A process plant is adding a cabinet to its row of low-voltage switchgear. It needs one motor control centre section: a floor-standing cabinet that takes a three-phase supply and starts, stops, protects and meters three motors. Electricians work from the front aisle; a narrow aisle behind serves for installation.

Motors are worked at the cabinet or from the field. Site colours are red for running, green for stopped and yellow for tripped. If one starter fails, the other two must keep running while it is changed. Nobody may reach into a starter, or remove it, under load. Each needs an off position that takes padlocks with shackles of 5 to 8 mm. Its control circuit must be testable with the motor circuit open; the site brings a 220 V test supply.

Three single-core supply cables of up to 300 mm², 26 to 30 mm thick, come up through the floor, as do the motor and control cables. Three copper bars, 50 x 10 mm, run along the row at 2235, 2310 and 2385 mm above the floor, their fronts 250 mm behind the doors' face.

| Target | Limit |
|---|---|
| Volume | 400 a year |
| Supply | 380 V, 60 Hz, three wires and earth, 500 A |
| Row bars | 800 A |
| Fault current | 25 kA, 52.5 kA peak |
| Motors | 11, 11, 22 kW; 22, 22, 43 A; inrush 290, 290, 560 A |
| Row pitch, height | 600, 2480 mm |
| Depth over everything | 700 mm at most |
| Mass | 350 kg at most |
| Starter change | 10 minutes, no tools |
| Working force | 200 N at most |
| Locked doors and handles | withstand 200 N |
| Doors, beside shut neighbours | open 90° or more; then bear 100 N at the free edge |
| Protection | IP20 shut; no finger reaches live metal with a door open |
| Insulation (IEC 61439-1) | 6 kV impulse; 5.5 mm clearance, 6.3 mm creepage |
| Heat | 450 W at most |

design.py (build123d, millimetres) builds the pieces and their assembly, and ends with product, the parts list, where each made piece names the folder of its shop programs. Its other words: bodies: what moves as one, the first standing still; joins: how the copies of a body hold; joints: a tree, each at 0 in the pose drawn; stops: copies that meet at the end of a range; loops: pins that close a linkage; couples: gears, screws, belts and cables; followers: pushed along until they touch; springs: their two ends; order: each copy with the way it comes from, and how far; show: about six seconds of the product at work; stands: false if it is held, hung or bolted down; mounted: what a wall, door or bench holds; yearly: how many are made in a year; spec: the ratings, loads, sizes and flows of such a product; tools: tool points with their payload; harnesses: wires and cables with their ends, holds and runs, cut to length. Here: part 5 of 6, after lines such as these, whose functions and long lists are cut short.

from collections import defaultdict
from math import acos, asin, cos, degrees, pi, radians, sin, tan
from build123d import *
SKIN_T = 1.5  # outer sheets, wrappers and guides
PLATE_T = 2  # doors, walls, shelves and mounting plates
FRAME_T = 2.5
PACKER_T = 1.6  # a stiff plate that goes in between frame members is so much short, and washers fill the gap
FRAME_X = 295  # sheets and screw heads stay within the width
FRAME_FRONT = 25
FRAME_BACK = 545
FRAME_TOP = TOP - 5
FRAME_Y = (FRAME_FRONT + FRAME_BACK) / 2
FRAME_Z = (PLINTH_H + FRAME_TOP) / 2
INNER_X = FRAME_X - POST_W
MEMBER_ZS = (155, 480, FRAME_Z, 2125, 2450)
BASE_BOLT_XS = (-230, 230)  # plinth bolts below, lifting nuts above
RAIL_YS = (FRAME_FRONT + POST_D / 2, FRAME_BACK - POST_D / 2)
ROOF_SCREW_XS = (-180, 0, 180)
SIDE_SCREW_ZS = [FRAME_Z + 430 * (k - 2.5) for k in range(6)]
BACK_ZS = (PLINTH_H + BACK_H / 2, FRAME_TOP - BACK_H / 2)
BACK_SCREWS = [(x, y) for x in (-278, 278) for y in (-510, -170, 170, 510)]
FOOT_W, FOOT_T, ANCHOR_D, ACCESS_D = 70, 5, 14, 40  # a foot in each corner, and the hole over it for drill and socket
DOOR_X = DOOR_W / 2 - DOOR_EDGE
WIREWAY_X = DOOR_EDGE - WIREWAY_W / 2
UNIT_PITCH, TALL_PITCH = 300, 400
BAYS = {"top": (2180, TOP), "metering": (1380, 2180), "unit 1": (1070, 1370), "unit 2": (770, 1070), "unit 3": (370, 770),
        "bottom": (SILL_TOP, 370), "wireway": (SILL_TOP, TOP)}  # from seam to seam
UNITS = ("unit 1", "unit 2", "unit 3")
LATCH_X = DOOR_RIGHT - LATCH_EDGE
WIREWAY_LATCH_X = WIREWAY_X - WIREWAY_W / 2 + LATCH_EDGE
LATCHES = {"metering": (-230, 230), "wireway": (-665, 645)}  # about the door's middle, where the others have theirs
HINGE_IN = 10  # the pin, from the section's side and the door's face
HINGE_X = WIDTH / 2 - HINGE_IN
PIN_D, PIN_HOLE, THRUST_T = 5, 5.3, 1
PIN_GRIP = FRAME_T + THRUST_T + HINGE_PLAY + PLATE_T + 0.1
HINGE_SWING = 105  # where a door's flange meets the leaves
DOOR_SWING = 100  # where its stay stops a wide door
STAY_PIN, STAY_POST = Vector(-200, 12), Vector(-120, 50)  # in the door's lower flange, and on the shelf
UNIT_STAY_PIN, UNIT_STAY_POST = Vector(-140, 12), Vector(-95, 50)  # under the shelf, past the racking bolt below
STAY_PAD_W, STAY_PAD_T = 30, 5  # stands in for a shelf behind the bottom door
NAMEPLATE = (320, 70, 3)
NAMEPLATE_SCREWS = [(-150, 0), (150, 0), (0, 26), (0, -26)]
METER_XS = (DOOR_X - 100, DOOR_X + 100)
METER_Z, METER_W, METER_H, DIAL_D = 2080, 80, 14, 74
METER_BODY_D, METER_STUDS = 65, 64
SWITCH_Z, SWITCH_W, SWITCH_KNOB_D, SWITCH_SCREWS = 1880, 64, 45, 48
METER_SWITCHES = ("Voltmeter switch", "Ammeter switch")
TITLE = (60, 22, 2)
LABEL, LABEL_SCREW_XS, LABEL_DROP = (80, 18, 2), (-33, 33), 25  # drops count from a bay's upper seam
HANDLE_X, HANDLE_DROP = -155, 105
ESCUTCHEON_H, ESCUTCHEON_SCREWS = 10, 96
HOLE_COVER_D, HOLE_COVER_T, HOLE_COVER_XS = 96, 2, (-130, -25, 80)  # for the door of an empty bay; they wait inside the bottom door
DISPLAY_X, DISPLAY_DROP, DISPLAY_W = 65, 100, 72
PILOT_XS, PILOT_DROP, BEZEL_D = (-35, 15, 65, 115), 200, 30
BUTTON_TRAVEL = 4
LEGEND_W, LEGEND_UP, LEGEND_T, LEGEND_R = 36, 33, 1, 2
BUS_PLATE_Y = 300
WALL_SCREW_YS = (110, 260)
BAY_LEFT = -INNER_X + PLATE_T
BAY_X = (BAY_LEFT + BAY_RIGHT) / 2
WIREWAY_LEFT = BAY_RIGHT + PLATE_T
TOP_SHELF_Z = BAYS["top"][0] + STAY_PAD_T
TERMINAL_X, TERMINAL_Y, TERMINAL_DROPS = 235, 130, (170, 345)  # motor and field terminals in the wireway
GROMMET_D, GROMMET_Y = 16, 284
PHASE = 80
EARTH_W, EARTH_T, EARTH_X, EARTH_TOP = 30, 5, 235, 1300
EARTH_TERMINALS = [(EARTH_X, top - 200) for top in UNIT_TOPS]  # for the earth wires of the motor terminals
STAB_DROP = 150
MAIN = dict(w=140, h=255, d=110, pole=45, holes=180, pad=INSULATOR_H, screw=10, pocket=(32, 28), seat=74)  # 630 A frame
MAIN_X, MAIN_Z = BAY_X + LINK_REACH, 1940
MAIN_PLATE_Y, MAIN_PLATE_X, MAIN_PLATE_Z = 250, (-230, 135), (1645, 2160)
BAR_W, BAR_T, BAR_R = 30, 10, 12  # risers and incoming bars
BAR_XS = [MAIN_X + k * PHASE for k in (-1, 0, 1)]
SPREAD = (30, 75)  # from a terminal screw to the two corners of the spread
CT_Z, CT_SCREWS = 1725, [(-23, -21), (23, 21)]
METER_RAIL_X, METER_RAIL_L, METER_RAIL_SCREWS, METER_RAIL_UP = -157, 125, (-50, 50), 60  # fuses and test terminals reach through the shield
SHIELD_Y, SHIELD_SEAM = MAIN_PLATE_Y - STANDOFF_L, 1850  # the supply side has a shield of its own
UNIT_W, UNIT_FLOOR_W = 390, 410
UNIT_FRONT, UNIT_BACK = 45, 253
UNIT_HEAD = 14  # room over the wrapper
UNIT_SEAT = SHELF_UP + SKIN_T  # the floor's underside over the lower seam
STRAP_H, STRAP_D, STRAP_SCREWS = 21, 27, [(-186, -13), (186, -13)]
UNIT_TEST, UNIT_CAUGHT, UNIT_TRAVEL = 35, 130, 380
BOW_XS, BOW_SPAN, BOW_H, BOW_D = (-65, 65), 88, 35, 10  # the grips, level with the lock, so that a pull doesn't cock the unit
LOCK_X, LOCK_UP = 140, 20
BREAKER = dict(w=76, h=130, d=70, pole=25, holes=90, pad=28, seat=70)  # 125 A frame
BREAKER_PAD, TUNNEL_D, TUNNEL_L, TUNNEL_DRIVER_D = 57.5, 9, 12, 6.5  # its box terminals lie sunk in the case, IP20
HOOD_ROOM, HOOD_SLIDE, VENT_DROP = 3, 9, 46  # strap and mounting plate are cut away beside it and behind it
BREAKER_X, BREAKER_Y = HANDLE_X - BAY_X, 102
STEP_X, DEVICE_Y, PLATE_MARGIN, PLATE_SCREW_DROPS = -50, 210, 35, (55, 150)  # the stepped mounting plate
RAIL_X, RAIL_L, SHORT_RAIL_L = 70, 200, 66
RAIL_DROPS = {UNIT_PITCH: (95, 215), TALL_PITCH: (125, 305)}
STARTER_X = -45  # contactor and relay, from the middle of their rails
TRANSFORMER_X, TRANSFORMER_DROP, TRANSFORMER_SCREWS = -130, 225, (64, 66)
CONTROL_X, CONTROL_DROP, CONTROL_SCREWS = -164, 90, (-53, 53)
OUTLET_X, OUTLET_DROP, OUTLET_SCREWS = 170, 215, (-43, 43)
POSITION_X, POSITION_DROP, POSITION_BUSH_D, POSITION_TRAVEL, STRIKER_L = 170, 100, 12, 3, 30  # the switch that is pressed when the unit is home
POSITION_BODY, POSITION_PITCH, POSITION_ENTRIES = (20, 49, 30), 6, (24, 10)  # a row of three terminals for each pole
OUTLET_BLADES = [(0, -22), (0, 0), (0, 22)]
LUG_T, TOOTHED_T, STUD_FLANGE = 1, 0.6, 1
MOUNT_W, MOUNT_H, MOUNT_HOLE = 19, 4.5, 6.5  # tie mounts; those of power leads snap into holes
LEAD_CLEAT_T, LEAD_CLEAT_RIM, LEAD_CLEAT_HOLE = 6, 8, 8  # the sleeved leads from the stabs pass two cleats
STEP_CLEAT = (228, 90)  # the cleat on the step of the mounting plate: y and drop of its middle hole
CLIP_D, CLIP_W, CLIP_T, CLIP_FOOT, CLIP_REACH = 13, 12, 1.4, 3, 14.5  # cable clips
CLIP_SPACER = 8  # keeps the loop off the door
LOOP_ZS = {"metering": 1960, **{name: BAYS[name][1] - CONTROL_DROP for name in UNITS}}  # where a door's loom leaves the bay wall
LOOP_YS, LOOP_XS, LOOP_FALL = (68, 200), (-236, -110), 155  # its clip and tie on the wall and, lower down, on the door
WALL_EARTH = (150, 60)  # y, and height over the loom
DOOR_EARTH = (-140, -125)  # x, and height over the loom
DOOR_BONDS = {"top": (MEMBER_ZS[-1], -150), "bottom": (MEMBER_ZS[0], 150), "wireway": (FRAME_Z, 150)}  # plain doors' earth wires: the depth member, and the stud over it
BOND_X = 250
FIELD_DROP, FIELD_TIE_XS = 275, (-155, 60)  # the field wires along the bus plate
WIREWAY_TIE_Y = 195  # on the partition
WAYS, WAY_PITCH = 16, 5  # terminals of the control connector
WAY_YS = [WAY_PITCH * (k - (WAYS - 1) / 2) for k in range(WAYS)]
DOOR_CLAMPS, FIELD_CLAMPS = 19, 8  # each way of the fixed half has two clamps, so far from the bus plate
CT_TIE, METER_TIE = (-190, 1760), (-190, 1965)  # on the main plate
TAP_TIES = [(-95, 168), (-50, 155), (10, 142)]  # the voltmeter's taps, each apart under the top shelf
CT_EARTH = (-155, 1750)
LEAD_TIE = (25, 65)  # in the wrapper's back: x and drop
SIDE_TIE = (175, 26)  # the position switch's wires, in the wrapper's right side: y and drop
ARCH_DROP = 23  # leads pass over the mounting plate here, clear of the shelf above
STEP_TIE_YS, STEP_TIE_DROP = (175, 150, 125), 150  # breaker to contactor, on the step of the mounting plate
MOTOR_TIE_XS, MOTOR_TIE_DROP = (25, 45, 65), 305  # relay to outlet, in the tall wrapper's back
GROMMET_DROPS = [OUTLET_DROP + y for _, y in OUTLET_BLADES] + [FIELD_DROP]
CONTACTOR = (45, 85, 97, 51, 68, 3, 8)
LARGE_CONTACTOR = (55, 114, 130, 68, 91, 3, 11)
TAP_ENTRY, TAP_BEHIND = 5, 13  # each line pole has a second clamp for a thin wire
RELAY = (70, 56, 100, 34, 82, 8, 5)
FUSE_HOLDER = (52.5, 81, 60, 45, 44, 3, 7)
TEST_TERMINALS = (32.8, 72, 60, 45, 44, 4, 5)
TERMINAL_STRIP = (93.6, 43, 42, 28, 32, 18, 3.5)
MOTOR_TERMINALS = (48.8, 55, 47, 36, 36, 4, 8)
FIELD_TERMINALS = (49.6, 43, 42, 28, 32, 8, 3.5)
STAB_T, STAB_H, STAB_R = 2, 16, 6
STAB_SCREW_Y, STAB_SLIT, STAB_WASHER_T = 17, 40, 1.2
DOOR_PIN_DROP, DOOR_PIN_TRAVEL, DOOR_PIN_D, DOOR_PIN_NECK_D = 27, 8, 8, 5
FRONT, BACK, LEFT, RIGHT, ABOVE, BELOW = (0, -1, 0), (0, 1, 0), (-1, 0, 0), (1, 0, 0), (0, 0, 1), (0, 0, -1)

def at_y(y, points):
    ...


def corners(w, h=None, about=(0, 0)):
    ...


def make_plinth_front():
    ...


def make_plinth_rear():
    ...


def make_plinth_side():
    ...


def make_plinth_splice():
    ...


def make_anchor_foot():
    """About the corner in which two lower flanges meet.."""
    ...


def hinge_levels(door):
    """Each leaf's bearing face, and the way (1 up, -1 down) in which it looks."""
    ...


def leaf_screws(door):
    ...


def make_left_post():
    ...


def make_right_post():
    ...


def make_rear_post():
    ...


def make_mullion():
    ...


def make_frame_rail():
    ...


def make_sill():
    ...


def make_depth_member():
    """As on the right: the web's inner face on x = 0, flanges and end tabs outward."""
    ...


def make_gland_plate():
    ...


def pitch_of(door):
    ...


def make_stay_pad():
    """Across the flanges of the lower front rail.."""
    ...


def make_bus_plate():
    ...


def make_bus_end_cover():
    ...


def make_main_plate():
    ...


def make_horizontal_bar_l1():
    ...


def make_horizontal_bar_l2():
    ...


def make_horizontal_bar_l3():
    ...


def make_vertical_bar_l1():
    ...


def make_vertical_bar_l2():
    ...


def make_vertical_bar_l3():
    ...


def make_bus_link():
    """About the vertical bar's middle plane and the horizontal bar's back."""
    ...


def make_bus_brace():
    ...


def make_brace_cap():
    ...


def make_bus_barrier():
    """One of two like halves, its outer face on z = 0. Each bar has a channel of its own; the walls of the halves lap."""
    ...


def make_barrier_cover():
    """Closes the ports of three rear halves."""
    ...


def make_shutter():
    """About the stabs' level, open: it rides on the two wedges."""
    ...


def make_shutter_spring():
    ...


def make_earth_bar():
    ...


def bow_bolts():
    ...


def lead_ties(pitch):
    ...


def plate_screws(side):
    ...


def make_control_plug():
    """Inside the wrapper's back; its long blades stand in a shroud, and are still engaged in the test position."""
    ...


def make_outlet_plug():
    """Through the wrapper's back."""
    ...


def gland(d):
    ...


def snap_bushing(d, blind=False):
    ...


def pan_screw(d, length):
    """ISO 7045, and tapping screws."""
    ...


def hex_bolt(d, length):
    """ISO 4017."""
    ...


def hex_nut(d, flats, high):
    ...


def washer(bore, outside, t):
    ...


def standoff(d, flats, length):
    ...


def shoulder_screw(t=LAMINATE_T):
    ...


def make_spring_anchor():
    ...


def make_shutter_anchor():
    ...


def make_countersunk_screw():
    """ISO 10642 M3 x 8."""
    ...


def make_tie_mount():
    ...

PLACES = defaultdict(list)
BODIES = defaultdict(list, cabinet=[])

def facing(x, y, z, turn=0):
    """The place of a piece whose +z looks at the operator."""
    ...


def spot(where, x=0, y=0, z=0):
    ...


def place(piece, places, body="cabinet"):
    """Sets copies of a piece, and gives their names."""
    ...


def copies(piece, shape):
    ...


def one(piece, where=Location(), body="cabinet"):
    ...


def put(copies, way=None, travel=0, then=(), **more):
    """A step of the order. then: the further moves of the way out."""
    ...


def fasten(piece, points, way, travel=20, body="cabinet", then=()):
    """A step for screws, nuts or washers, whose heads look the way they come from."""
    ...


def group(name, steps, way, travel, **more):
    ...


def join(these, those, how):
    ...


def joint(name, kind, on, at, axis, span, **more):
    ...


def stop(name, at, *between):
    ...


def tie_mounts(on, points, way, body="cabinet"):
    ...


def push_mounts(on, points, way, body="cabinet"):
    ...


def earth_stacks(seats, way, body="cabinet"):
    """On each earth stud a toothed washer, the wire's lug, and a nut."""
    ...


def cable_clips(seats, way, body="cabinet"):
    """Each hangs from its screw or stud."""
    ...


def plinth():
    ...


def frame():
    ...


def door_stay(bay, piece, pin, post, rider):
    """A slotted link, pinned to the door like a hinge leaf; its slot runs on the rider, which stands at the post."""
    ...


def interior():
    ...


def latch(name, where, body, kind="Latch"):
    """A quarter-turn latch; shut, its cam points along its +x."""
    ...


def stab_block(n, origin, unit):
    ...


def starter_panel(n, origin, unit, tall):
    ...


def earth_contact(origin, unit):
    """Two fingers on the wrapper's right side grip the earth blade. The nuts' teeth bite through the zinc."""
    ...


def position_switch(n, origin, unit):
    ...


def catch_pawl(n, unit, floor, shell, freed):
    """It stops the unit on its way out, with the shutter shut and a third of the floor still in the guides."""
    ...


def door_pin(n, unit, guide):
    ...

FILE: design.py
def starter_unit(n, unit):
    low, top = BAYS[unit]
    origin, tall, inside = Pos(BAY_X, 0, top), top - low == TALL_PITCH, UNIT_BACK - SKIN_T
    floor, shell = one("Unit floor", Pos(BAY_X, 0, low + UNIT_SEAT), unit), one("Tall wrapper" if tall else "Wrapper", origin, unit)
    strap = one("Pull strap", origin * Pos(0, UNIT_FRONT + PLATE_T, -UNIT_HEAD), unit)
    guide = one("Pin guide", Plane((HANDLE_X, 0, top - DOOR_PIN_DROP), LEFT, BACK).location, unit)
    join([floor], [shell], "weld")  # on the laps
    join([guide], [strap], "weld")  # TIG, at both sides
    freed = {f"{unit} latch 1": 90, f"{unit} door": DOOR_SWING, f"lock {n}": 90}
    steps = [put(floor), put(shell, ABOVE, 50), *catch_pawl(n, unit, floor, shell, freed), *earth_contact(origin, unit),
             put(place("Unit grip", [facing(BAY_X + x, UNIT_FRONT, low + UNIT_SEAT + LOCK_UP) for x in BOW_XS], unit), FRONT, 20),
             fasten("Bolt M5x10", [(BAY_X + x, UNIT_FRONT + PLATE_T, low + UNIT_SEAT + z) for x, z in bow_bolts()], BACK, body=unit),
             push_mounts(shell, [spot(origin, x, inside, -drop) for x, drop in lead_ties(top - low)], FRONT, unit),
             tie_mounts(shell, [spot(origin, UNIT_W / 2 - SKIN_T, SIDE_TIE[0], -SIDE_TIE[1])], LEFT, unit), *position_switch(n, origin, unit), *stab_block(n, origin, unit)]
    for piece, x, drop, screws, foot in (("Control transformer", TRANSFORMER_X, TRANSFORMER_DROP, corners(*TRANSFORMER_SCREWS), 2),
                                         ("Control plug", CONTROL_X, CONTROL_DROP, [(0, y) for y in CONTROL_SCREWS], 3),
                                         ("Outlet plug", OUTLET_X, OUTLET_DROP, [(0, y) for y in OUTLET_SCREWS], 3)):
        where = origin * facing(x, inside, -drop)
        steps += [put(one(piece, where, unit), FRONT, 60), fasten("Tapping screw 4.2x9.5", [spot(where, u, v, foot) for u, v in screws], FRONT, 100, unit)]
    steps += group(f"starter panel {n}", starter_panel(n, origin, unit, tall), ABOVE, 260)
    steps += [fasten("Screw M5x10", [spot(origin, *p) for p in plate_screws(side)], way, body=unit) for side, way in ((-1, LEFT), (1, RIGHT))]
    steps += group(f"strap {n}", [put(strap), put(guide, BELOW, 30)], ABOVE, 30)
    steps.append(fasten("Tapping screw 4.2x9.5", [spot(origin, x, UNIT_FRONT, z - UNIT_HEAD) for x, z in STRAP_SCREWS], FRONT, body=unit))
    hood = one("Large breaker hood" if tall else "Terminal hood", origin * facing(BREAKER_X, BREAKER_Y, -HANDLE_DROP), unit)
    steps += door_pin(n, unit, guide) + [put(hood, BACK, HOOD_SLIDE, then=[(0, 0, 40)])]
    *lock, cam = latch(f"lock {n}", facing(BAY_X + LOCK_X, UNIT_FRONT, low + UNIT_SEAT + LOCK_UP, -90), unit)
    joint(unit, "slide", "cabinet", (BAY_X, (UNIT_FRONT + UNIT_BACK) / 2, low + UNIT_SEAT), FRONT, (0, UNIT_TRAVEL), comes_out=True, after=freed)
    stop(unit, 0, floor, f"Catch guide-{n}")
    return group(unit, steps + lock, FRONT, UNIT_TRAVEL) + [put(cam["put"], ABOVE, 55, then=[(0, -100, 0)])]


def meters(body):
    steps = []
    for n, (x, kind) in enumerate(zip(METER_XS, METER_SWITCHES), 1):
        meter, switch, name = facing(x, 0, METER_Z), facing(x, 0, SWITCH_Z), f"meter switch {n}"
        case, dial, pointer, glass, cover = (one("Meter " + part, meter, body) for part in ("case", "dial", "pointer", "glass", "terminal cover"))
        join([cover], [case], "snap")
        join([dial, glass], [case], "glue")  # by the meter's maker
        join([pointer], [dial], "press")  # it turns on the spindle of the meter's movement
        steps += [put([case, dial, pointer, glass], FRONT, 65),
                  fasten("Nut M4", [spot(meter, u, v, -PLATE_T) for u, v in corners(METER_STUDS)], BACK, 60, body)]
        stages, knob = one(kind + " body", switch, body), one(kind + " knob", switch, name)
        title = one("Switch title", switch * Pos(0, (SWITCH_W + TITLE[1]) / 2 + 1, 0), body)
        steps += [put(stages, BACK, 30), put([one(kind + " plate", switch, body), one(kind + " face", switch, body)], FRONT, 20),
                  fasten("Screw M4x16", [spot(switch, u, v, 6) for u, v in corners(SWITCH_SCREWS)], FRONT, 25, body), put(knob, FRONT, 25), put(title, FRONT, 20), put(cover, BACK, 20)]
        join([title], ["Metering door-1"], "glue")  # self-adhesive
        joint(name, "hinge", body, spot(switch), BACK, (0, 270), holds_by=[stages, knob])
    return steps


def unit_door_gear(n, top, door, body):
    axis, label, display = facing(HANDLE_X, 0, top - HANDLE_DROP), facing(HANDLE_X, 0, top - LABEL_DROP), facing(DISPLAY_X, 0, top - DISPLAY_DROP)
    catch, case = one("Door catch", axis * Pos(0, 0, -PLATE_T), body), one("Display case", display, body)
    join([catch], [door], "weld")  # TIG, along heel and toe
    join([case], [door], "snap")
    steps = [put(catch, BACK, 25), put(one("Escutcheon", axis, body), FRONT, 20),
             fasten("Tapping screw 2.9x9.5", [spot(axis, x, y, -PLATE_T) for x, y in corners(ESCUTCHEON_SCREWS)], BACK, 30, body),
             put(one("Unit label", label, body), FRONT, 20), fasten("Screw M3x6", [spot(label, x, 0, LABEL[2]) for x in LABEL_SCREW_XS], FRONT, body=body),
             put([case, one("Display window", display, body)], FRONT, 45)]
    for x, piece, job in zip(PILOT_XS, ("Selector knob", "Red button", "Green button", "Yellow button"), ("selector", "start", "stop", "reset")):
        where, name, kind = facing(x, -LEGEND_T, top - PILOT_DROP), f"{job} {n}", "Selector" if job == "selector" else "Button"
        bezel, actuator = one(kind + " bezel", where, body), one(piece, where * Rot(0, 0, 45 * (job == "selector")), name)
        steps += [put(one("Legend plate", where * Pos(0, 0, -LEGEND_T), body), FRONT, 20), put([bezel, actuator], FRONT, 30),
                  put(one(kind + " nut", where, body), BACK, 25), put(one(kind + " contacts", where, body), BACK, 20)]
        if job == "selector":
            joint(name, "hinge", body, spot(where), BACK, (0, 90), holds_by=[bezel, actuator])
        else:
            joint(name, "slide", body, spot(where), BACK, (0, BUTTON_TRAVEL))  # its own spring returns it
    return steps


def unit_copies(bay):
    if bay not in UNITS:
        return []
    return [copy for part in ("unit", "lock", "toggle", "rack", "handle", "plunger", "interlock", "door pin", "position", "pawl") for copy in BODIES[f"{part} {UNITS.index(bay) + 1}"]]


def loom_fittings(door, z, body):
    """The door's earth stud, and the clip and tie mount of its loom."""
    earth, clip, seat = [(DOOR_EARTH[0], z + DOOR_EARTH[1])], [(LOOP_XS[0], z - LOOP_FALL + CLIP_REACH)], PLATE_T + STUD_FLANGE
    studs = [fasten("Earth stud", at_y(PLATE_T, earth), BACK, 25, body), fasten("Clip stud", at_y(PLATE_T, clip), BACK, 25, body)]
    join([step["put"][0] for step in studs], [door], "weld")  # capacitor discharge
    return [*studs, *earth_stacks(at_y(seat, earth), BACK, body), fasten("Clip spacer", at_y(seat, clip), BACK, 30, body), cable_clips(at_y(seat + CLIP_SPACER, clip), BACK, body),
            fasten("Nut M5", at_y(seat + CLIP_SPACER + CLIP_FOOT, clip), BACK, body=body), tie_mounts(door, [(LOOP_XS[1], PLATE_T, z - LOOP_FALL)], BACK, body)]


def bond_seats(bay):
    """Where a plain door's earth wire lies on the depth member and on its stud, and the way in which the member's face looks."""
    (z, rise), side = DOOR_BONDS[bay], 1 if bay == "wireway" else -1
    return Vector(side * INNER_X, WALL_SCREW_YS[0], z), Vector(side * BOND_X, PLATE_T + STUD_FLANGE, z + rise), (-side, 0, 0)


def spare_covers(door, z, body):
    """Each on a stud, under a nut that is turned by hand."""
    at = [(x, z) for x in HOLE_COVER_XS]
    studs, back = fasten("Clip stud", at_y(PLATE_T, at), BACK, 25, body), PLATE_T + STUD_FLANGE + HOLE_COVER_T
    join(studs["put"], [door], "weld")  # capacitor discharge
    return [studs, put(place("Hole cover", [facing(x, back, z) for x in HOLE_COVER_XS], body), BACK, 25), fasten("Flange nut M5", at_y(back, at), BACK, body=body)]


def hung_door(bay, piece):
    (low, high), body, side = BAYS[bay], bay + " door", 1 if bay == "wireway" else -1
    middle = (low + high) / 2
    centre = facing(WIREWAY_X if side > 0 else DOOR_X, 0, middle)
    door = one(piece, centre, body)
    dress, bond = [put(door)], []
    if bay in DOOR_BONDS:
        member, seat, inward = bond_seats(bay)
        stud = fasten("Earth stud", [seat - (0, STUD_FLANGE, 0)], BACK, 25, body)
        join(stud["put"], [door], "weld")  # capacitor discharge
        dress += [stud, fasten("Flange nut M5", [seat + (0, LUG_T, 0)], BACK, body=body)]
        bond.append(fasten("Earth screw", [member + Vector(inward) * LUG_T], inward, then=[(0, 0, DOOR_BONDS[bay][1] / 2), (0, -200, 0)]))
    if bay == "wireway":
        lug = one("Hinge lug", Pos(HINGE_X, HINGE_IN, middle + THRUST_T), body)
        join([lug], [door], "weld")  # TIG
        dress.append(put(lug, BACK, 25))
    elif bay == "top":
        dress += [put(one("Nameplate", centre, body), FRONT, 20), fasten("Screw M3x6", [spot(centre, x, y, NAMEPLATE[2]) for x, y in NAMEPLATE_SCREWS], FRONT, body=body)]
    elif bay != "bottom":
        dress += loom_fittings(door, LOOP_ZS[bay], body)
        dress += meters(body) if bay == "metering" else unit_door_gear(UNITS.index(bay) + 1, high, door, body)
    else:
        dress += spare_covers(door, middle, body)
    latches = {f"{bay} latch {k}": middle + z for k, z in enumerate(LATCHES.get(bay, [0]), 1)}
    for name, z in latches.items():
        dress += latch(name, facing(WIREWAY_LATCH_X, 0, z, 180) if side > 0 else facing(LATCH_X, 0, z), body, "Padlock latch" if bay in UNITS else "Latch")

    drawn_back = dict.fromkeys(unit_copies(bay), [0, -2 * UNIT_TRAVEL, 0])  # a door is hung with its unit out and its pins drawn back
    eyes = [(Pos(side * HINGE_X, HINGE_IN, z) * Rot(0, 90 - 90 * way, 0), way, "cabinet") for z, way in hinge_levels(bay)]
    leaves = [one("Left hinge leaf" if side * way < 0 else "Right hinge leaf", eye) for eye, way, _ in eyes]
    steps, clips = [put(leaves, FRONT, 30), fasten("Screw M5x10", at_y(FRAME_FRONT - FRAME_T, leaf_screws(bay)), FRONT, 40)], []
    joint(body, "hinge", "cabinet", (side * HINGE_X, HINGE_IN, middle), (0, 0, side), (0, HINGE_SWING if side > 0 else DOOR_SWING), after=dict.fromkeys(latches, 90), holds_by="hand")
    stop(body, 0, door, "Door seal-1")
    if bay == "wireway":  # it has no stay
        stop(body, HINGE_SWING, door, leaves[0])
    else:
        (z, way), pin = hinge_levels(bay)[1], UNIT_STAY_PIN if bay in UNITS else STAY_PIN
        eyes.append((Pos(pin.X, pin.Y, z) * Rot(0, 180, 0), way, body))
        if bay not in UNITS:
            screw = fasten("Stay screw", [STAY_POST + (0, 0, low + STAY_PAD_T)], ABOVE)
            steps += [put(door_stay(bay, "Door stay", STAY_PIN, STAY_POST, *screw["put"]), ABOVE, 5, then=[(0, -150, 0)]), screw]
    for eye, way, owner in eyes:
        pin = one("Hinge pin", eye * Pos(0, 0, -FRAME_T) * Rot(180, 0, 0), owner)
        drawn_back[pin] = [0, 0, -4.6 * way]
        steps += [put(one("Washer M5", eye, owner), FRONT, 20), put(pin, (0, 0, -way), 9)]
        clips.append(one("E-clip 4", eye * Pos(0, 0, PIN_GRIP - FRAME_T) * Rot(0, 0, 90), owner))
    steps += group(body, dress, (side, 0, 0), 10 if side > 0 else 20, then=[(0, -80, 0)], aside=drawn_back)
    return bond + steps + [put(clips, FRONT, 20)]  # through the gaps


def outer_sheets():
    steps = []
    for side, way in ((-1, LEFT), (1, RIGHT)):
        steps += [put(one("Side sheet", Plane((side * FRAME_X, FRAME_Y, FRAME_Z), (0, side, 0), way).location), way, 20),
                  fasten("Button screw M6x10", [(side * (FRAME_X + SKIN_T), y, z) for y in RAIL_YS for z in SIDE_SCREW_ZS], way)]
    back, roof = FRAME_BACK + SKIN_T, FRAME_TOP + SKIN_T
    return steps + [put(place("Back sheet", [facing(0, back, z, turn) for z, turn in zip(BACK_ZS, (180, 0))]), BACK, 20),
                    fasten("Button screw M6x10", [(x, back, z + dz) for z in BACK_ZS for x, dz in BACK_SCREWS], BACK),
                    put(one("Roof", Pos(0, FRAME_Y, FRAME_TOP)), ABOVE, 20),
                    fasten("Button screw M6x10", [(x, y, roof) for x in ROOF_SCREW_XS for y in RAIL_YS], ABOVE),
                    fasten("Roof plug", [(x, y, roof) for x in BASE_BOLT_XS for y in RAIL_YS], ABOVE)]


DOOR_PIECES = {"top": "Top door", "metering": "Metering door", "unit 1": "Unit door", "unit 2": "Unit door", "unit 3": "Tall unit door",
               "bottom": "Bottom door", "wireway": "Wireway door"}
ORDER = plinth() + frame() + interior()
for number, unit_name in enumerate(UNITS, 1):
    ORDER += starter_unit(number, unit_name)
for bay_name, door_piece in DOOR_PIECES.items():
    ORDER += hung_door(bay_name, door_piece)
ORDER += outer_sheets()


# ================================================================ Wiring

# Supplies:  380 V 60 Hz 500 A, three wires and earth, from the site's cables on the supply links and the earth bar.
#            220 V 0.45 A in each unit, from its control transformer (XF, and XE, which is earthed) behind two 2 A fuses; X1 has one of 0.5 A.
#            The position switch changes both poles over: that fuse (XC) and the return (X2) lie on XF and XE while the unit is home,
#            else on the site's test supply (TEST1, TEST2), which is fused at 1 A in the field terminals and is nowhere earthed here.
# Motors:    11, 11 and 22 kW (22, 22 and 43 A): stabs, breaker, contactor, relay windows and outlet ("power"), then terminals ("outgoing").
# Contactor: X1, relay 95-96 (OK), the field's stop contacts or their link (STOP), stop button (HOLD), holding contact, coil (COIL), X2.
#            The selector lays the door's start button (LOCAL) or the field's momentary one (REMOTE) across the holding contact,
#            so at both settings a stop, a trip or a loss of supply keeps the motor off until it is started anew.
# Lamps:     red on COIL, green on the contactor's 21-22 (OFF), yellow on relay 95-98 (TRIP); its button resets the relay ("door").
# Displays:  fed by their relays through four ways of the control connector ("link", "door").
# Meters:    voltmeter from the risers through three 2 A fuses, ammeter from three 600/5 A transformers through shorting terminals,
#            each by its selector ("Metering").
# Taps:      those ahead of their fuses, and the leads from stabs to breaker, are short, sleeved and held apart, as IEC 61439-1 asks of unprotected conductors.
# Earth:     every door has a wire of its own ("door", "earth"); the outer sheets are earthed by their serrated screws.

PHASE_COLOURS = ("brown", "black", "grey")
FIELD_WAYS, FIELD_BUNDLE = ("OK", "STOP", "REMOTE", "COIL", "TRIP", "X2", "TEST1", "TEST2"), 9  # field terminals and connector ways are numbered alike
CONTROL_WAYS = (*FIELD_WAYS, "X1", "HOLD", "OFF", "RESET", "DV", "DA", "DB", "D0")  # of the control connector
STRIP_WAYS = {"X1": 4, "X2": 7, "OK": 10, "HOLD": 11, "COIL": 12, "OFF": 14, "TRIP": 15, "RESET": 16, "TEST1": 17, "TEST2": 18}
STAB_WIRE, STAB_BUNDLE = "16 mm2", 7.5  # in every unit, since only the main breaker guards it
EARTH_WIRE = "2.5 mm2 flex green-yellow"


def place_of(copy):
    piece, number = copy.rsplit("-", 1)
    return PLACES[piece][int(number) - 1]


def end(copy, by, at, out, row=None, **more):
    """A wire's end, given in the coordinates of the piece that it is on."""
    turn = Rot(*place_of(copy).orientation)
    return {"on": copy, "by": by, "at": spot(place_of(copy), *at), "out": spot(turn, *out), **({"row": spot(turn, *row)} if row else {}), **more}


def entry(copy, sizes, side, pole=None, behind=0):
    """Ferrules in the upper (1) or lower (-1) terminals of a device on a rail: in one pole, or in the whole row."""
    w, h, _, _, shoulder, poles, _ = sizes
    if pole is None:
        return end(copy, "ferrule", (0, side * h / 2, shoulder - 5), (0, side, 0), (1, 0, 0), pitch=round(w / poles, 2))
    return end(copy, "ferrule", (w * ((pole + 0.5) / poles - 0.5), side * (h / 2 - 2.5), shoulder - 5 - behind), (0, side, 0))


def nearest(piece, point):
    return f"{piece}-{1 + min(range(len(PLACES[piece])), key=lambda k: (PLACES[piece][k].position - Vector(point)).length)}"


def tied(point, along, bundle, piece="Tie mount"):
    mount = nearest(piece, point)
    return {"tie": mount, "at": spot(place_of(mount), z=MOUNT_H + bundle / 2), "along": list(along)}


def clipped(point, along):
    clip = nearest("Cable clip", point)
    return {"by": clip, "at": spot(place_of(clip), z=CLIP_D / 2 + CLIP_T), "along": list(along)}


def cleated(cleat, hole):
    return {"by": cleat, "at": spot(place_of(cleat), hole * BREAKER["pole"], 0, LEAD_CLEAT_T / 2), "along": spot(Rot(*place_of(cleat).orientation), z=1)}


def earthed(piece, point, out):
    """A ring lug on the toothed washer of an earth stud."""
    stud, seat = nearest(piece, point), place_of(nearest("Toothed washer M5", point))
    return {"on": stud, "by": "ring M5", "at": spot(seat, z=TOOTHED_T), "out": list(out), "row": spot(Rot(*seat.orientation), z=1), "after": stud}


def breakout(at, along):
    return {"at": list(at), "along": list(along)}


def dressed(first, *via):
    return {"via": [first, 0, *via], "dressed": True}


def sleeved(*via):
    return {**dressed(*via), "cover": "sleeve"}


def control_wire(n, net, a, b):
    return [f"{n}{net}", a, b, "1 mm2 flex " + ("blue" if net in ("X2", "XE") else "orange" if net.startswith("TEST") else "yellow"), 0.45]


def way(name, net):
    return f"{name}.{CONTROL_WAYS.index(net) + 1}"


def display_cable(n, a, b):
    cores = zip(CONTROL_WAYS[-4:], "1458", ("brown", "green", "yellow", "white"))
    return {"kind": "4x0.14 screened cable", "d": 4, "from": a, "to": b, "cores": [[f"{n}{net}", pin, str(CONTROL_WAYS.index(net) + 1), colour, 0.1] for net, pin, colour in cores]}


def in_unit(unit):
    """Points from the middle of the bay, the doors' face and the bay's upper seam."""
    return lambda x, y, drop: [BAY_X + x, y, BAYS[unit][1] - drop]


def starter_of(n, unit):
    """Contactor, its sizes, and the motor's wire, amps and wire diameter."""
    return ("Large contactor-1", LARGE_CONTACTOR, "16 mm2", 43, 7) if pitch_of(unit) == TALL_PITCH else (f"Contactor-{n}", CONTACTOR, "6 mm2", 22, 5)


def unit_power(n, unit):
    p, (contactor, sizes, wire, amps, d), (upper, lower) = in_unit(unit), starter_of(n, unit), RAIL_DROPS[pitch_of(unit)]
    pad_y, entry_y, window_y, under_plate = BREAKER_Y - BREAKER["pad"], DEVICE_Y - sizes[4] + 5, DEVICE_Y - 28, lower + PLATE_MARGIN + 22
    case, clamp, (y, drop) = "Large unit breaker-1" if pitch_of(unit) == TALL_PITCH else f"Unit breaker-{n}", BREAKER["h"] / 2 - TUNNEL_L + 3, STEP_CLEAT
    behind = [[p(-PHASE, 200, STAB_DROP)], [p(0, 217, 125), p(0, y, drop), "rear2", 0, p(BREAKER_X, y, drop)],
              [p(PHASE, 217, 125), p(PHASE, 232, LEAD_TIE[1]), "tie", 0, "rear3", 0, p(BREAKER_X + BREAKER["pole"], y, LEAD_TIE[1])]]
    ends, runs, wires = {}, [], []
    holds = {"tie": tied(p(LEAD_TIE[0], UNIT_BACK, LEAD_TIE[1]), RIGHT, STAB_BUNDLE, "Push mount"),
             **{f"front{k}": cleated(f"Lead cleat-{2 * n - 1}", 2 - k) for k in (1, 2, 3)}, **{f"rear{k}": cleated(f"Lead cleat-{2 * n}", k - 2) for k in (2, 3)}}
    for k, colour in enumerate(PHASE_COLOURS):
        size, pole, finger = f"{wire} flex 600 V {colour}", (k - 1) * BREAKER["pole"], f"Stab finger-{6 * n + 2 * k - 5}"
        stab, line, load, over, under, outlet = (f"{name}{k + 1}" for name in ("stab", "line", "load", "in", "out", "outlet"))
        ends |= {stab: end(finger, "ring M5", (STAB_T, STAB_SCREW_Y, 0), FRONT, RIGHT, after=finger),
                 line: end(case, "ferrule", (pole, clamp, BREAKER["pad"]), (0, 1, 0)),
                 load: end(case, "ferrule", (pole, -clamp, BREAKER["pad"]), (0, -1, 0)),
                 over: entry(contactor, sizes, 1, k), under: entry(contactor, sizes, -1, k),
                 outlet: end(f"Outlet plug-{n}", "ferrule", (-15, -OUTLET_BLADES[k][1], 11.5), (-1, 0, 0))}
        x, rise, low, arch = BREAKER_X + pole, STEP_X + 10, 232 - 9 * k, upper - sizes[1] / 2 - 5 - d * (3.4 + 1.2 * k)
        pole_x, window_x = RAIL_X + STARTER_X + (k - 1) * sizes[0] / 3, RAIL_X + STARTER_X + (k - 1) * 20
        holds[f"step{k + 1}"] = tied(p(STEP_X, STEP_TIE_YS[k], STEP_TIE_DROP), ABOVE, d, "Push mount")
        climb = []
        if pitch_of(unit) == TALL_PITCH:
            holds[f"back{k + 1}"], climb = tied(p(MOTOR_TIE_XS[k], UNIT_BACK, MOTOR_TIE_DROP), ABOVE, d, "Push mount"), [f"back{k + 1}", 0]
        runs += [sleeved(stab, *behind[k], p(x, 165, 48), p(x, 138, ARCH_DROP), f"front{k + 1}", 0, p(x, pad_y, ARCH_DROP), line),
                 dressed(load, p(x, pad_y, low), p(rise, pad_y, low), p(rise, STEP_TIE_YS[k], low), f"step{k + 1}", 0,
                         p(rise, STEP_TIE_YS[k], arch), p(pole_x, entry_y, arch), over),
                 dressed(under, p(window_x, window_y, lower - 36), p(window_x, window_y, lower), p(window_x, window_y, under_plate), p(window_x + 10, 240, under_plate),
                         *climb, p(window_x + 30, 240, GROMMET_DROPS[k]), outlet)]
        wires += [[f"L{k + 1}", stab + ".1", line + ".1", f"{STAB_WIRE} flex 600 V {colour}", amps],
                  [f"{n}L{k + 1}", load + ".1", over + ".1", size, amps], [f"{n}T{k + 1}", under + ".1", outlet + ".1", size, amps]]
        if k:  # the control transformer's taps
            ends[f"fuse{k}"] = fuse = entry(f"Fuse holder-{n + 1}", FUSE_HOLDER, 1, 2 - k)
            ends[f"tap{k}"] = entry(contactor, sizes, 1, k, TAP_BEHIND)
            fuse_x, fuse_y, drop = fuse["at"][0] - BAY_X, fuse["at"][1], upper - sizes[1] / 2 - 26
            round_back = [p(pole_x + 20, fuse_y + 24, drop), p(fuse_x - 22, fuse_y + 24, drop)] * (k == 1)
            runs.append(sleeved(f"tap{k}", p(pole_x, entry_y + TAP_BEHIND, drop), *round_back, p(fuse_x, fuse_y, drop), f"fuse{k}"))
            wires.append([f"{n}L{k + 1}", f"tap{k}.1", f"fuse{k}.1", f"2.5 mm2 flex 600 V {colour}", 0.3])
    return {"name": f"Unit {n} power", "after": f"Door pin-{n}", "ends": ends, "holds": holds, "runs": runs, "wires": wires}


def unit_control(n, unit):
    p, (contactor, sizes, *_), (upper, lower) = in_unit(unit), starter_of(n, unit), RAIL_DROPS[pitch_of(unit)]
    between, x, y, switch = (upper + lower) / 2 + 8, 75, 120, f"Position switch-{n}"
    ends = {"fuses": entry(f"Fuse holder-{n + 1}", FUSE_HOLDER, -1), "fuse3": entry(f"Fuse holder-{n + 1}", FUSE_HOLDER, 1, 2),
            "strip": entry(f"Terminal strip-{n}", TERMINAL_STRIP, 1), "relay": entry(f"Protection relay-{n}", RELAY, -1),
            "contactor": end(contactor, "ferrule", (0, -sizes[3] / 2, sizes[2] - 5), (0, -1, 0), (1, 0, 0), pitch=7),
            "transformer": end(f"Control transformer-{n}", "ferrule", (0, -10, 75), (0, -1, 0), (1, 0, 0), pitch=12, after=f"Control transformer-{n}"),
            "common": end(switch, "ferrule", (-POSITION_PITCH, POSITION_BODY[1] / 2, POSITION_ENTRIES[0]), (0, 1, 0), after=switch),
            "sources": end(switch, "ferrule", (POSITION_PITCH / 2, POSITION_BODY[1] / 2, POSITION_ENTRIES[0]), (0, 1, 0), (1, 0, 0), pitch=POSITION_PITCH, after=switch),
            "returns": end(switch, "ferrule", (0, POSITION_BODY[1] / 2, POSITION_ENTRIES[1]), (0, 1, 0), (1, 0, 0), pitch=POSITION_PITCH, after=switch)}
    over = lambda name: p(ends[name]["at"][0] - BAY_X, ends[name]["at"][1], ARCH_DROP)
    holds = {"upper": breakout(p(x, y, between), BACK), "lower": breakout(p(x - 10, 90, lower + 58), RIGHT), "side": tied(p(UNIT_W / 2, *SIDE_TIE), BACK, 7.2)}
    runs = [dressed("upper", p(119, 150, between - 4), "fuses"), dressed("upper", p(115, 155, between + 3), "strip"),
            dressed("upper", p(x, 143, between), p(x, 143, SIDE_TIE[1]), p(186, 143, SIDE_TIE[1]), "side", 0, over("sources"), "sources"),
            dressed("side", p(186, 225, ARCH_DROP), over("returns"), "returns"), dressed("common", over("common"), over("fuse3"), "fuse3"),
            dressed("upper", p(x, 90, between), p(45, 90, between), "contactor"),
            dressed("upper", p(x + 10, 85, between), p(x + 25, 90, lower + 58), "lower"),
            dressed("lower", p(25, 90, lower + 58), "relay"),
            dressed("lower", p(-90, 90, lower + 58), p(TRANSFORMER_X, 140, lower + 58), "transformer")]
    wires = [[f"{n}P{k}", f"fuses.{k}", f"transformer.{k}", "1.5 mm2 flex 600 V black", 0.3] for k in (1, 2)]
    wires += [control_wire(n, *w.split()) for w in (
        "XF transformer.3 sources.1", "TEST1 strip.17 sources.2", "XC common.1 fuse3.1", "X1 fuses.3 strip.1",
        "XE transformer.4 strip.8", "XE strip.9 returns.2", "TEST2 strip.18 returns.3", "X2 returns.1 strip.5",
        "X1 strip.2 relay.1", "X2 strip.6 relay.2", "X1 strip.3 relay.3", "OK relay.4 strip.10", "TRIP relay.5 strip.15", "RESET strip.16 relay.6",
        "COIL strip.12 contactor.1", "X2 strip.7 contactor.2", "HOLD strip.11 contactor.3", "COIL strip.13 contactor.4",
        "X1 strip.4 contactor.5", "OFF contactor.6 strip.14")]
    return {"name": f"Unit {n} control", "after": f"Door pin-{n}", "ends": ends, "holds": holds, "runs": runs, "wires": wires}


def unit_link(n, unit):
    """From the terminal strip and the relay to the moving half of the control connector."""
    p, lower, plug = in_unit(unit), RAIL_DROPS[pitch_of(unit)][1], f"Control plug-{n}"
    floor = lower + 64
    ends = {"strip": entry(f"Terminal strip-{n}", TERMINAL_STRIP, -1), "relay": end(f"Protection relay-{n}", "RJ45", (0, 0, RELAY[2] + 7.5), (0, 0, 1), (1, 0, 0)),
            "plug": end(plug, "ferrule", (0, 0, 55), (0, 0, 1), (0, 1, 0), pitch=WAY_PITCH, after=plug)}
    runs = [dressed("strip", p(122, 183, floor), p(65, 162, floor), "join"),
            dressed("relay", p(25, 55, lower), p(-20, 55, lower + 35), p(-20, 150, floor - 10), "join"),
            dressed("join", p(CONTROL_X, 125, floor - 10), p(CONTROL_X, 130, CONTROL_DROP), "plug")]
    return {"name": f"Unit {n} link", "after": f"Door pin-{n}", "ends": ends, "holds": {"join": breakout(p(-80, 162, floor), RIGHT)}, "runs": runs,
            "wires": [control_wire(n, net, f"strip.{k}", way("plug", net)) for net, k in STRIP_WAYS.items()], "cables": [display_cable(n, "relay", "plug")]}


def socket_clamps(n, level, ways):
    """One row of the control socket's clamps, from way 1 on."""
    socket = f"Control socket-{n}"
    return end(socket, "ferrule", (-12, (WAY_YS[0] + WAY_YS[ways - 1]) / 2, level), (-1, 0, 0), (0, 1, 0), pitch=WAY_PITCH, after=socket)

def outgoing(n, unit):
    """From the fixed halves of the connectors, through the partition, to the terminals in the wireway."""
    top, (_, _, wire, amps, d), row = BAYS[unit][1], starter_of(n, unit), f"Motor terminals-{n}"
    ends = {"socket": socket_clamps(n, FIELD_CLAMPS, len(FIELD_WAYS)),
            "field": entry(f"Field terminals-{n}", FIELD_TERMINALS, 1), "earth": {**entry(row, MOTOR_TERMINALS, 1, 3), "after": row},
            "riser": end("Earth riser-1", "ring M6", (0, EARTH_TERMINALS[n - 1][1] - MEMBER_ZS[0], EARTH_T), (0, 1, 0), (0, 0, 1), after="Earth riser-1")}
    holds = {f"tie{k}": tied((x, BUS_PLATE_Y, top - FIELD_DROP), RIGHT, FIELD_BUNDLE) for k, x in enumerate(FIELD_TIE_XS, 1)}
    (x, y, _), z, over, corner = ends["field"]["at"], top - FIELD_DROP, top - TERMINAL_DROPS[0] + 70, [BAY_LEFT + 8, BUS_PLATE_Y - FIELD_CLAMPS]
    holds |= {f"side{k}": tied((WIREWAY_LEFT, WIREWAY_TIE_Y, top - drop), BACK, d if k < 4 else FIELD_BUNDLE, "Push mount") for k, drop in enumerate(GROMMET_DROPS, 1)}
    runs = [dressed("socket", [*corner, ends["socket"]["at"][2]], [*corner, z], "tie1", 0, "tie2", 0, [135, GROMMET_Y, z], [195, GROMMET_Y, z], "side4", 0, [x, 150, z], [x, y, z], "field"),
            dressed("earth", [*ends["earth"]["at"][:2], over], [EARTH_X, BUS_PLATE_Y - EARTH_T - d / 2, over - 45], "riser")]
    wires = [control_wire(n, net, way("socket", net), way("field", net)) for net in FIELD_WAYS] + [["PE", "earth.1", "riser.1", f"{wire} flex green-yellow"]]
    for k, colour in enumerate(PHASE_COLOURS):
        ends |= {f"outlet{k + 1}": end(f"Outlet socket-{n}", "ferrule", (15, -OUTLET_BLADES[k][1], BUS_PLATE_Y - GROMMET_Y), (1, 0, 0)),
                 f"motor{k + 1}": {**entry(row, MOTOR_TERMINALS, 1, k), "after": row}}
        (x, y, _), z = ends[f"motor{k + 1}"]["at"], top - GROMMET_DROPS[k]
        runs.append(dressed(f"outlet{k + 1}", [195, GROMMET_Y, z], f"side{k + 1}", 0, [x, 148, z], [x, 148, over], [x, y, over], f"motor{k + 1}"))
        wires.append([f"{n}T{k + 1}", f"outlet{k + 1}.1", f"motor{k + 1}.1", f"{wire} flex 600 V {colour}", amps])
    return {"name": f"Unit {n} outgoing", "after": f"Field terminals-{n}", "ends": ends, "holds": holds, "runs": runs, "wires": wires}


def door_bond(bay):
    """A plain door's earth wire; it runs along the hinge."""
    (member, seat, inward), up = bond_seats(bay), Vector(0, 0, DOOR_BONDS[bay][1]).normalized()
    lug = lambda copy, at, out, axis: {"on": copy, "by": "ring M5", "at": list(at), "out": list(out), "row": list(axis), "after": copy}
    ends = {"frame": lug(nearest("Depth member", member), member, up, inward), "stud": lug(nearest("Earth stud", seat), seat, -up, BACK)}
    return {"name": f"{bay.capitalize()} door earth", "after": f"@{bay} door", "ends": ends,
            "runs": [["frame", 215, list((member + seat) / 2 + Vector(inward) * 35), "stud"]], "wires": [["PE", "frame.1", "stud.1", EARTH_WIRE]]}


def door_loom(bay, bundle):
    """What all door looms share: a loop that hangs along the hinge between two clips, a tie beyond each, and the door's earth wire."""
    z = LOOP_ZS[bay]
    return {"name": bay.capitalize() + " door", "after": f"@{bay} door",
            "ends": {"frame": earthed("Clinch stud M5", (BAY_LEFT, WALL_EARTH[0], z + WALL_EARTH[1]), BELOW),
                     "stud": earthed("Earth stud", (DOOR_EARTH[0], 0, z + DOOR_EARTH[1]), LEFT)},
            "holds": {"wall1": clipped((BAY_LEFT, LOOP_YS[0], z), BACK), "wall2": tied((BAY_LEFT, LOOP_YS[1], z), BACK, bundle),
                      "door1": clipped((LOOP_XS[0], 0, z - LOOP_FALL), RIGHT), "door2": tied((LOOP_XS[1], 0, z - LOOP_FALL), RIGHT, bundle)},
            "runs": [dressed("wall2", "wall1"), dressed("wall1", [BAY_LEFT + 4, WALL_EARTH[0], z], "frame"), dressed("door1", "door2"), dressed("door1", "stud"),
                     {"via": ["wall1", 210, [-255, 28, z - 40], [-272, 15, z - 115], "door1"], "cover": "spiral"}],
            "wires": [["PE", "frame.1", "stud.1", EARTH_WIRE]]}


def unit_door_loom(n, unit):
    loom, top = door_loom(unit, 12), BAYS[unit][1]
    ends, holds, runs = loom["ends"], loom["holds"], loom["runs"]
    ends |= {"socket": socket_clamps(n, DOOR_CLAMPS, WAYS),
             "display": end(f"Display case-{n}", "RJ45", (0, 0, -32), (0, 0, -1), (1, 0, 0), after=f"Display case-{n}")}
    runs += [dressed("socket", "wall2"), dressed("high1", [0, 42, top - 150], [20, 85, top - DISPLAY_DROP], "display")]
    for row, side, y, z in (("low", -1, 20, top - 245), ("high", 1, 20, top - 155)):
        last, lead = "door2", [[-85, 12, top - 245], [-90, y, z]] * (side > 0)
        for k, (x, job) in enumerate(zip(PILOT_XS, ("selector", "start", "stop", "reset")), 1):
            block_copy = nearest(("Selector" if job == "selector" else "Button") + " contacts", (x, 0, top - PILOT_DROP))
            if k < len(PILOT_XS):
                holds[f"{row}{k}"] = breakout((x - 22, y, z), RIGHT)
                runs.append(dressed(last, *lead, f"{row}{k}"))
                last, lead = f"{row}{k}", []
            for name, u in ({"starthigh": -5, "lamp": 5} if job + row == "starthigh" else {job + row: 0}).items():
                ends[name] = end(block_copy, "ferrule", (u, 19 * side, -43), (0, side, 0), (1, 0, 0), pitch=10, after=block_copy)
                runs.append(dressed(last, [x + u, y, z], [x + u, 42, z], name))
    loom["wires"] += [control_wire(n, net, way("socket", net), to) for net, to in (
        ("X1", "resetlow.1"), ("X2", "startlow.2"), ("STOP", "stoplow.1"), ("HOLD", "selectorhigh.1"), ("COIL", "starthigh.1"),
        ("OFF", "stophigh.2"), ("TRIP", "resethigh.2"), ("RESET", "resethigh.1"), ("REMOTE", "selectorlow.2"))]
    loom["wires"] += [control_wire(n, *w.split()) for w in (
        "HOLD stophigh.1 selectorhigh.1", "HOLD stophigh.1 selectorhigh.2", "LOCAL selectorlow.1 startlow.1", "COIL starthigh.1 lamp.1",
        "X2 startlow.2 stoplow.2", "X2 stoplow.2 resetlow.2")]
    return {**loom, "cables": [display_cable(n, "display", "socket")]}


def meter_taps():
    ends, holds, runs, wires = {}, {}, [], []
    for k, colour in enumerate(PHASE_COLOURS):
        tap, tie, fuse = (f"{name}{k + 1}" for name in ("tap", "tie", "fuse"))
        ends |= {tap: end(f"Riser L{k + 1}-1", "ring M4", ((k - 1) * (PHASE - MAIN["pole"]) / 2, sum(SPREAD) / 2, BAR_T), (0, 1, 0), (0, 0, 1), after=f"Riser L{k + 1}-1"),
                 fuse: entry("Fuse holder-1", FUSE_HOLDER, 1, 2 - k)}
        holds[tie] = tied((*TAP_TIES[k], TOP_SHELF_Z), RIGHT, 5, "Push mount")
        (x, bar_y, bar_z), (_, y, z), (fuse_x, fuse_y, fuse_z) = ends[tap]["at"], holds[tie]["at"], ends[fuse]["at"]
        runs.append(sleeved(tap, [x, bar_y - 3, bar_z + 25], [x, y, z], tie, 0, [fuse_x, y, z], [fuse_x, fuse_y, fuse_z + 40], fuse))
        wires.append([f"L{k + 1}", tap + ".1", fuse + ".1", f"2.5 mm2 flex 600 V {colour}", 0.1])
    return {"name": "Metering taps", "after": "@top shelf", "ends": ends, "holds": holds, "runs": runs, "wires": wires}


def transformer_loom():
    """From the current transformers to their test terminals; the star point is earthed."""
    x, under, y = CT_TIE[0], CT_Z - 45, MAIN_PLATE_Y - 90
    ends = {"test": entry("Test terminals-1", TEST_TERMINALS, -1), "star": earthed("Clinch stud M5", (CT_EARTH[0], MAIN_PLATE_Y, CT_EARTH[1]), BELOW)}
    holds = {"plate": tied((x, MAIN_PLATE_Y, CT_TIE[1]), ABOVE, 9), **{f"branch{k}": breakout((u - 35, y, under), RIGHT) for k, u in enumerate(BAR_XS[:2], 1)}}
    runs = [dressed("plate", [x, 241, SHIELD_SEAM + 18], [*ends["test"]["at"][:2], SHIELD_SEAM + 14], "test"), dressed("plate", [x, 240, under + 25], [x, y, under], "branch1"),
            dressed("branch1", [CT_EARTH[0], y + 10, under + 10], [CT_EARTH[0], 247, under + 25], "star"), dressed("branch1", "branch2")]
    wires = [["A0>PE", "ct1.2", "star.1", EARTH_WIRE]]
    for k, (u, colour) in enumerate(zip(BAR_XS, PHASE_COLOURS), 1):
        ends[f"ct{k}"] = end(f"Current transformer-{k}", "ring M4", (0, 0, 88), (0, -1, 0), (0, 0, 1), after=f"Current transformer-{k}",
                             pins={str(pin): spot(place_of(f"Current transformer-{k}"), v, 0, 88) for pin, v in ((1, -12), (2, 12))})
        runs.append(dressed(f"branch{min(k, 2)}", [u, y, under], f"ct{k}"))
        wires += [[f"A{k}", f"ct{k}.1", f"test.{k}", f"2.5 mm2 flex {colour}", 4.2], ["A0", f"ct{k}.2", f"ct{k + 1}.2" if k < 3 else "test.4", "2.5 mm2 flex blue", 4.2]]
    return {"name": "Metering transformers", "after": "@incomer", "ends": ends, "holds": holds, "runs": runs, "wires": wires}


def meter_loom():
    loom, z = door_loom("metering", 13), LOOP_ZS["metering"]
    ends, holds, runs, wires = loom["ends"], loom["holds"], loom["runs"], loom["wires"]
    holds["plate"] = tied((METER_TIE[0], MAIN_PLATE_Y, METER_TIE[1]), RIGHT, 11)
    runs.append(dressed("wall2", [-250, 240, z], "plate"))
    for name, copy, sizes, side in (("fuses", "Fuse holder-1", FUSE_HOLDER, -1), ("test", "Test terminals-1", TEST_TERMINALS, 1)):
        ends[name], turn = {**entry(copy, sizes, side), "after": copy}, MAIN_Z + side * 80
        runs.append(dressed("plate", [METER_RAIL_X, 240, METER_TIE[1]], [METER_RAIL_X, 235, turn], [*ends[name]["at"][:2], turn], name))
    wires.append(["A0", "test.4", "switch2.4", "2.5 mm2 flex blue", 4.2])
    for k, colour in enumerate(PHASE_COLOURS, 1):
        wires += [[f"A{k}", f"test.{k}", f"switch2.{k}", f"2.5 mm2 flex {colour}", 4.2], [f"V{k}", f"fuses.{4 - k}", f"switch1.{k}", f"1.5 mm2 flex 600 V {colour}", 0.1]]
    for k, (u, kind) in enumerate(zip(METER_XS, METER_SWITCHES), 1):
        stages, clamps = f"{kind} body-1", [(-14.5, -31), (-14.5, -44), (-14.5, -57), (14.5, -44)][:2 + k]
        ends[f"switch{k}"] = end(stages, "ferrule", (28, -14.5, -44), (1, 0, 0), after=stages, pins={str(pin): spot(place_of(stages), 28, *at) for pin, at in enumerate(clamps, 1)})
        runs.append(dressed("door2", [u + 85, 13, z - LOOP_FALL], [u + 85, 44, SWITCH_Z - 14.5], f"switch{k}"))
    return loom


def meter_leads(k, net, wire, amps):
    x, meter, stages = METER_XS[k - 1], f"Meter case-{k}", f"{METER_SWITCHES[k - 1]} body-1"
    ends = {"switch": end(stages, "ferrule", (-29, 14.5, -37.5), (-1, 0, 0), (0, 0, 1), pitch=13),
            "meter": end(meter, "ring M4", (0, 0, -56), (0, -1, 0), (0, 0, -1), pins={str(pin): spot(place_of(meter), u, 0, -56) for pin, u in ((1, -15), (2, 15))})}
    return {"name": f"Metering leads {k}", "after": stages, "ends": ends,
            "runs": [dressed("switch", [x - 65, 37.5, SWITCH_Z + 14.5], [x - 65, 37.5, SWITCH_Z + 70], [x, 58, METER_Z - 80], "meter")],
            "wires": [[f"{net}M{pin}", f"switch.{pin}", f"meter.{pin}", wire + " flex 600 V black", amps] for pin in (1, 2)]}


HARNESSES = [harness(n, unit) for n, unit in enumerate(UNITS, 1) for harness in (unit_power, unit_control, unit_link, outgoing, unit_door_loom)]
HARNESSES += [meter_taps(), transformer_loom(), meter_loom(), meter_leads(1, "V", "1.5 mm2", 0.1), meter_leads(2, "A", "2.5 mm2", 4.2)]
HARNESSES += [door_bond(bay) for bay in DOOR_BONDS]


if __name__ == "__main__":
    assembly = Compound(children=[
        *copies("Plinth front", make_plinth_front()),  # Plinth front
        *copies("Plinth rear", make_plinth_rear()),  # Plinth rear
        *copies("Plinth side", make_plinth_side()),  # Plinth side
        *copies("Plinth splice", make_plinth_splice()),  # Plinth splice
        *copies("Anchor foot", make_anchor_foot()),  # Anchor foot
        *copies("Left post", make_left_post()),  # Left post
        *copies("Right post", make_right_post()),  # Right post
        *copies("Frame rail", make_frame_rail()),  # Frame rail
        *copies("Weld nut M12", hex_nut(12, 19, 10)),  # Weld nut M12
        *copies("Mullion", make_mullion()),  # Mullion
        *copies("Sill", make_sill()),  # Sill
        *copies("Stay pad", make_stay_pad()),  # Stay pad
        *copies("Rear post", make_rear_post()),  # Rear post
        *copies("Washer M12", washer(13, 24, 2.5)),  # Washer M12
        *copies("Bolt M12x25", hex_bolt(12, 25)),  # Bolt M12x25
        *copies("Nut M12", hex_nut(12, 18, 10.8)),  # Nut M12
        *copies("Depth member", make_depth_member()),  # Depth member
        *copies("Bolt M6x12", hex_bolt(6, 12)),  # Bolt M6x12
        *copies("Gland plate", make_gland_plate()),  # Gland plate
        *copies("Gland M50", gland(50)),  # Gland M50
        *copies("Gland nut M50", hex_nut(50, 60, 6)),  # Gland nut M50
        *copies("Gland M32", gland(32)),  # Gland M32
        *copies("Gland nut M32", hex_nut(32, 41, 6)),  # Gland nut M32
        *copies("Gland M20", gland(20)),  # Gland M20
        *copies("Gland nut M20", hex_nut(20, 27, 6)),  # Gland nut M20
        *copies("Access plug", snap_bushing(ACCESS_D, blind=True)),  # Access plug
        *copies("Washer M6", washer(6.4, 12, PACKER_T)),  # Washer M6
        *copies("Earth bar", make_earth_bar()),  # Earth bar
        *copies("Bus plate", make_bus_plate()),  # Bus plate
        *copies("Vertical bar L1", make_vertical_bar_l1()),  # Vertical bar L1
        *copies("Vertical bar L2", make_vertical_bar_l2()),  # Vertical bar L2
        *copies("Vertical bar L3", make_vertical_bar_l3()),  # Vertical bar L3
        *copies("Bus barrier", make_bus_barrier()),  # Bus barrier
        *copies("Barrier cover", make_barrier_cover()),  # Barrier cover
        *copies("Nut M5", hex_nut(5, 8, 4.7)),  # Nut M5
        *copies("Bus end cover", make_bus_end_cover()),  # Bus end cover
        *copies("Screw M5x10", pan_screw(5, 10)),  # Screw M5x10
        *copies("Shutter", make_shutter()),  # Shutter
        *copies("Shutter screw", shoulder_screw()),  # Shutter screw
        *copies("Spring anchor", make_spring_anchor()),  # Spring anchor
        *copies("Shutter anchor", make_shutter_anchor()),  # Shutter anchor
        *copies("Countersunk screw M3x8", make_countersunk_screw()),  # Countersunk screw M3x8
        *copies("Shutter spring", make_shutter_spring()),  # Shutter spring
        *copies("Tie mount", make_tie_mount()),  # Tie mount
        *copies("Control plug", make_control_plug()),  # Control plug
        *copies("Outlet plug", make_outlet_plug()),  # Outlet plug
        *copies("Plug screw", shoulder_screw()),  # Plug screw
        *copies("Striker", standoff(5, 10, STRIKER_L)),  # Striker
        *copies("Bus link", make_bus_link()),  # Bus link
        *copies("Conical washer M8", washer(8.4, 18, 2)),  # Conical washer M8
        *copies("Bolt M8x25", hex_bolt(8, 25)),  # Bolt M8x25
        *copies("Nut M8", hex_nut(8, 13, 6.8)),  # Nut M8
        *copies("Bus brace", make_bus_brace()),  # Bus brace
        *copies("Horizontal bar L1", make_horizontal_bar_l1()),  # Horizontal bar L1
        *copies("Horizontal bar L2", make_horizontal_bar_l2()),  # Horizontal bar L2
        *copies("Horizontal bar L3", make_horizontal_bar_l3()),  # Horizontal bar L3
        *copies("Brace cap", make_brace_cap()),  # Brace cap
        *copies("Bolt M8x75", hex_bolt(8, 75)),  # Bolt M8x75
        *copies("Main plate", make_main_plate()),  # Main plate
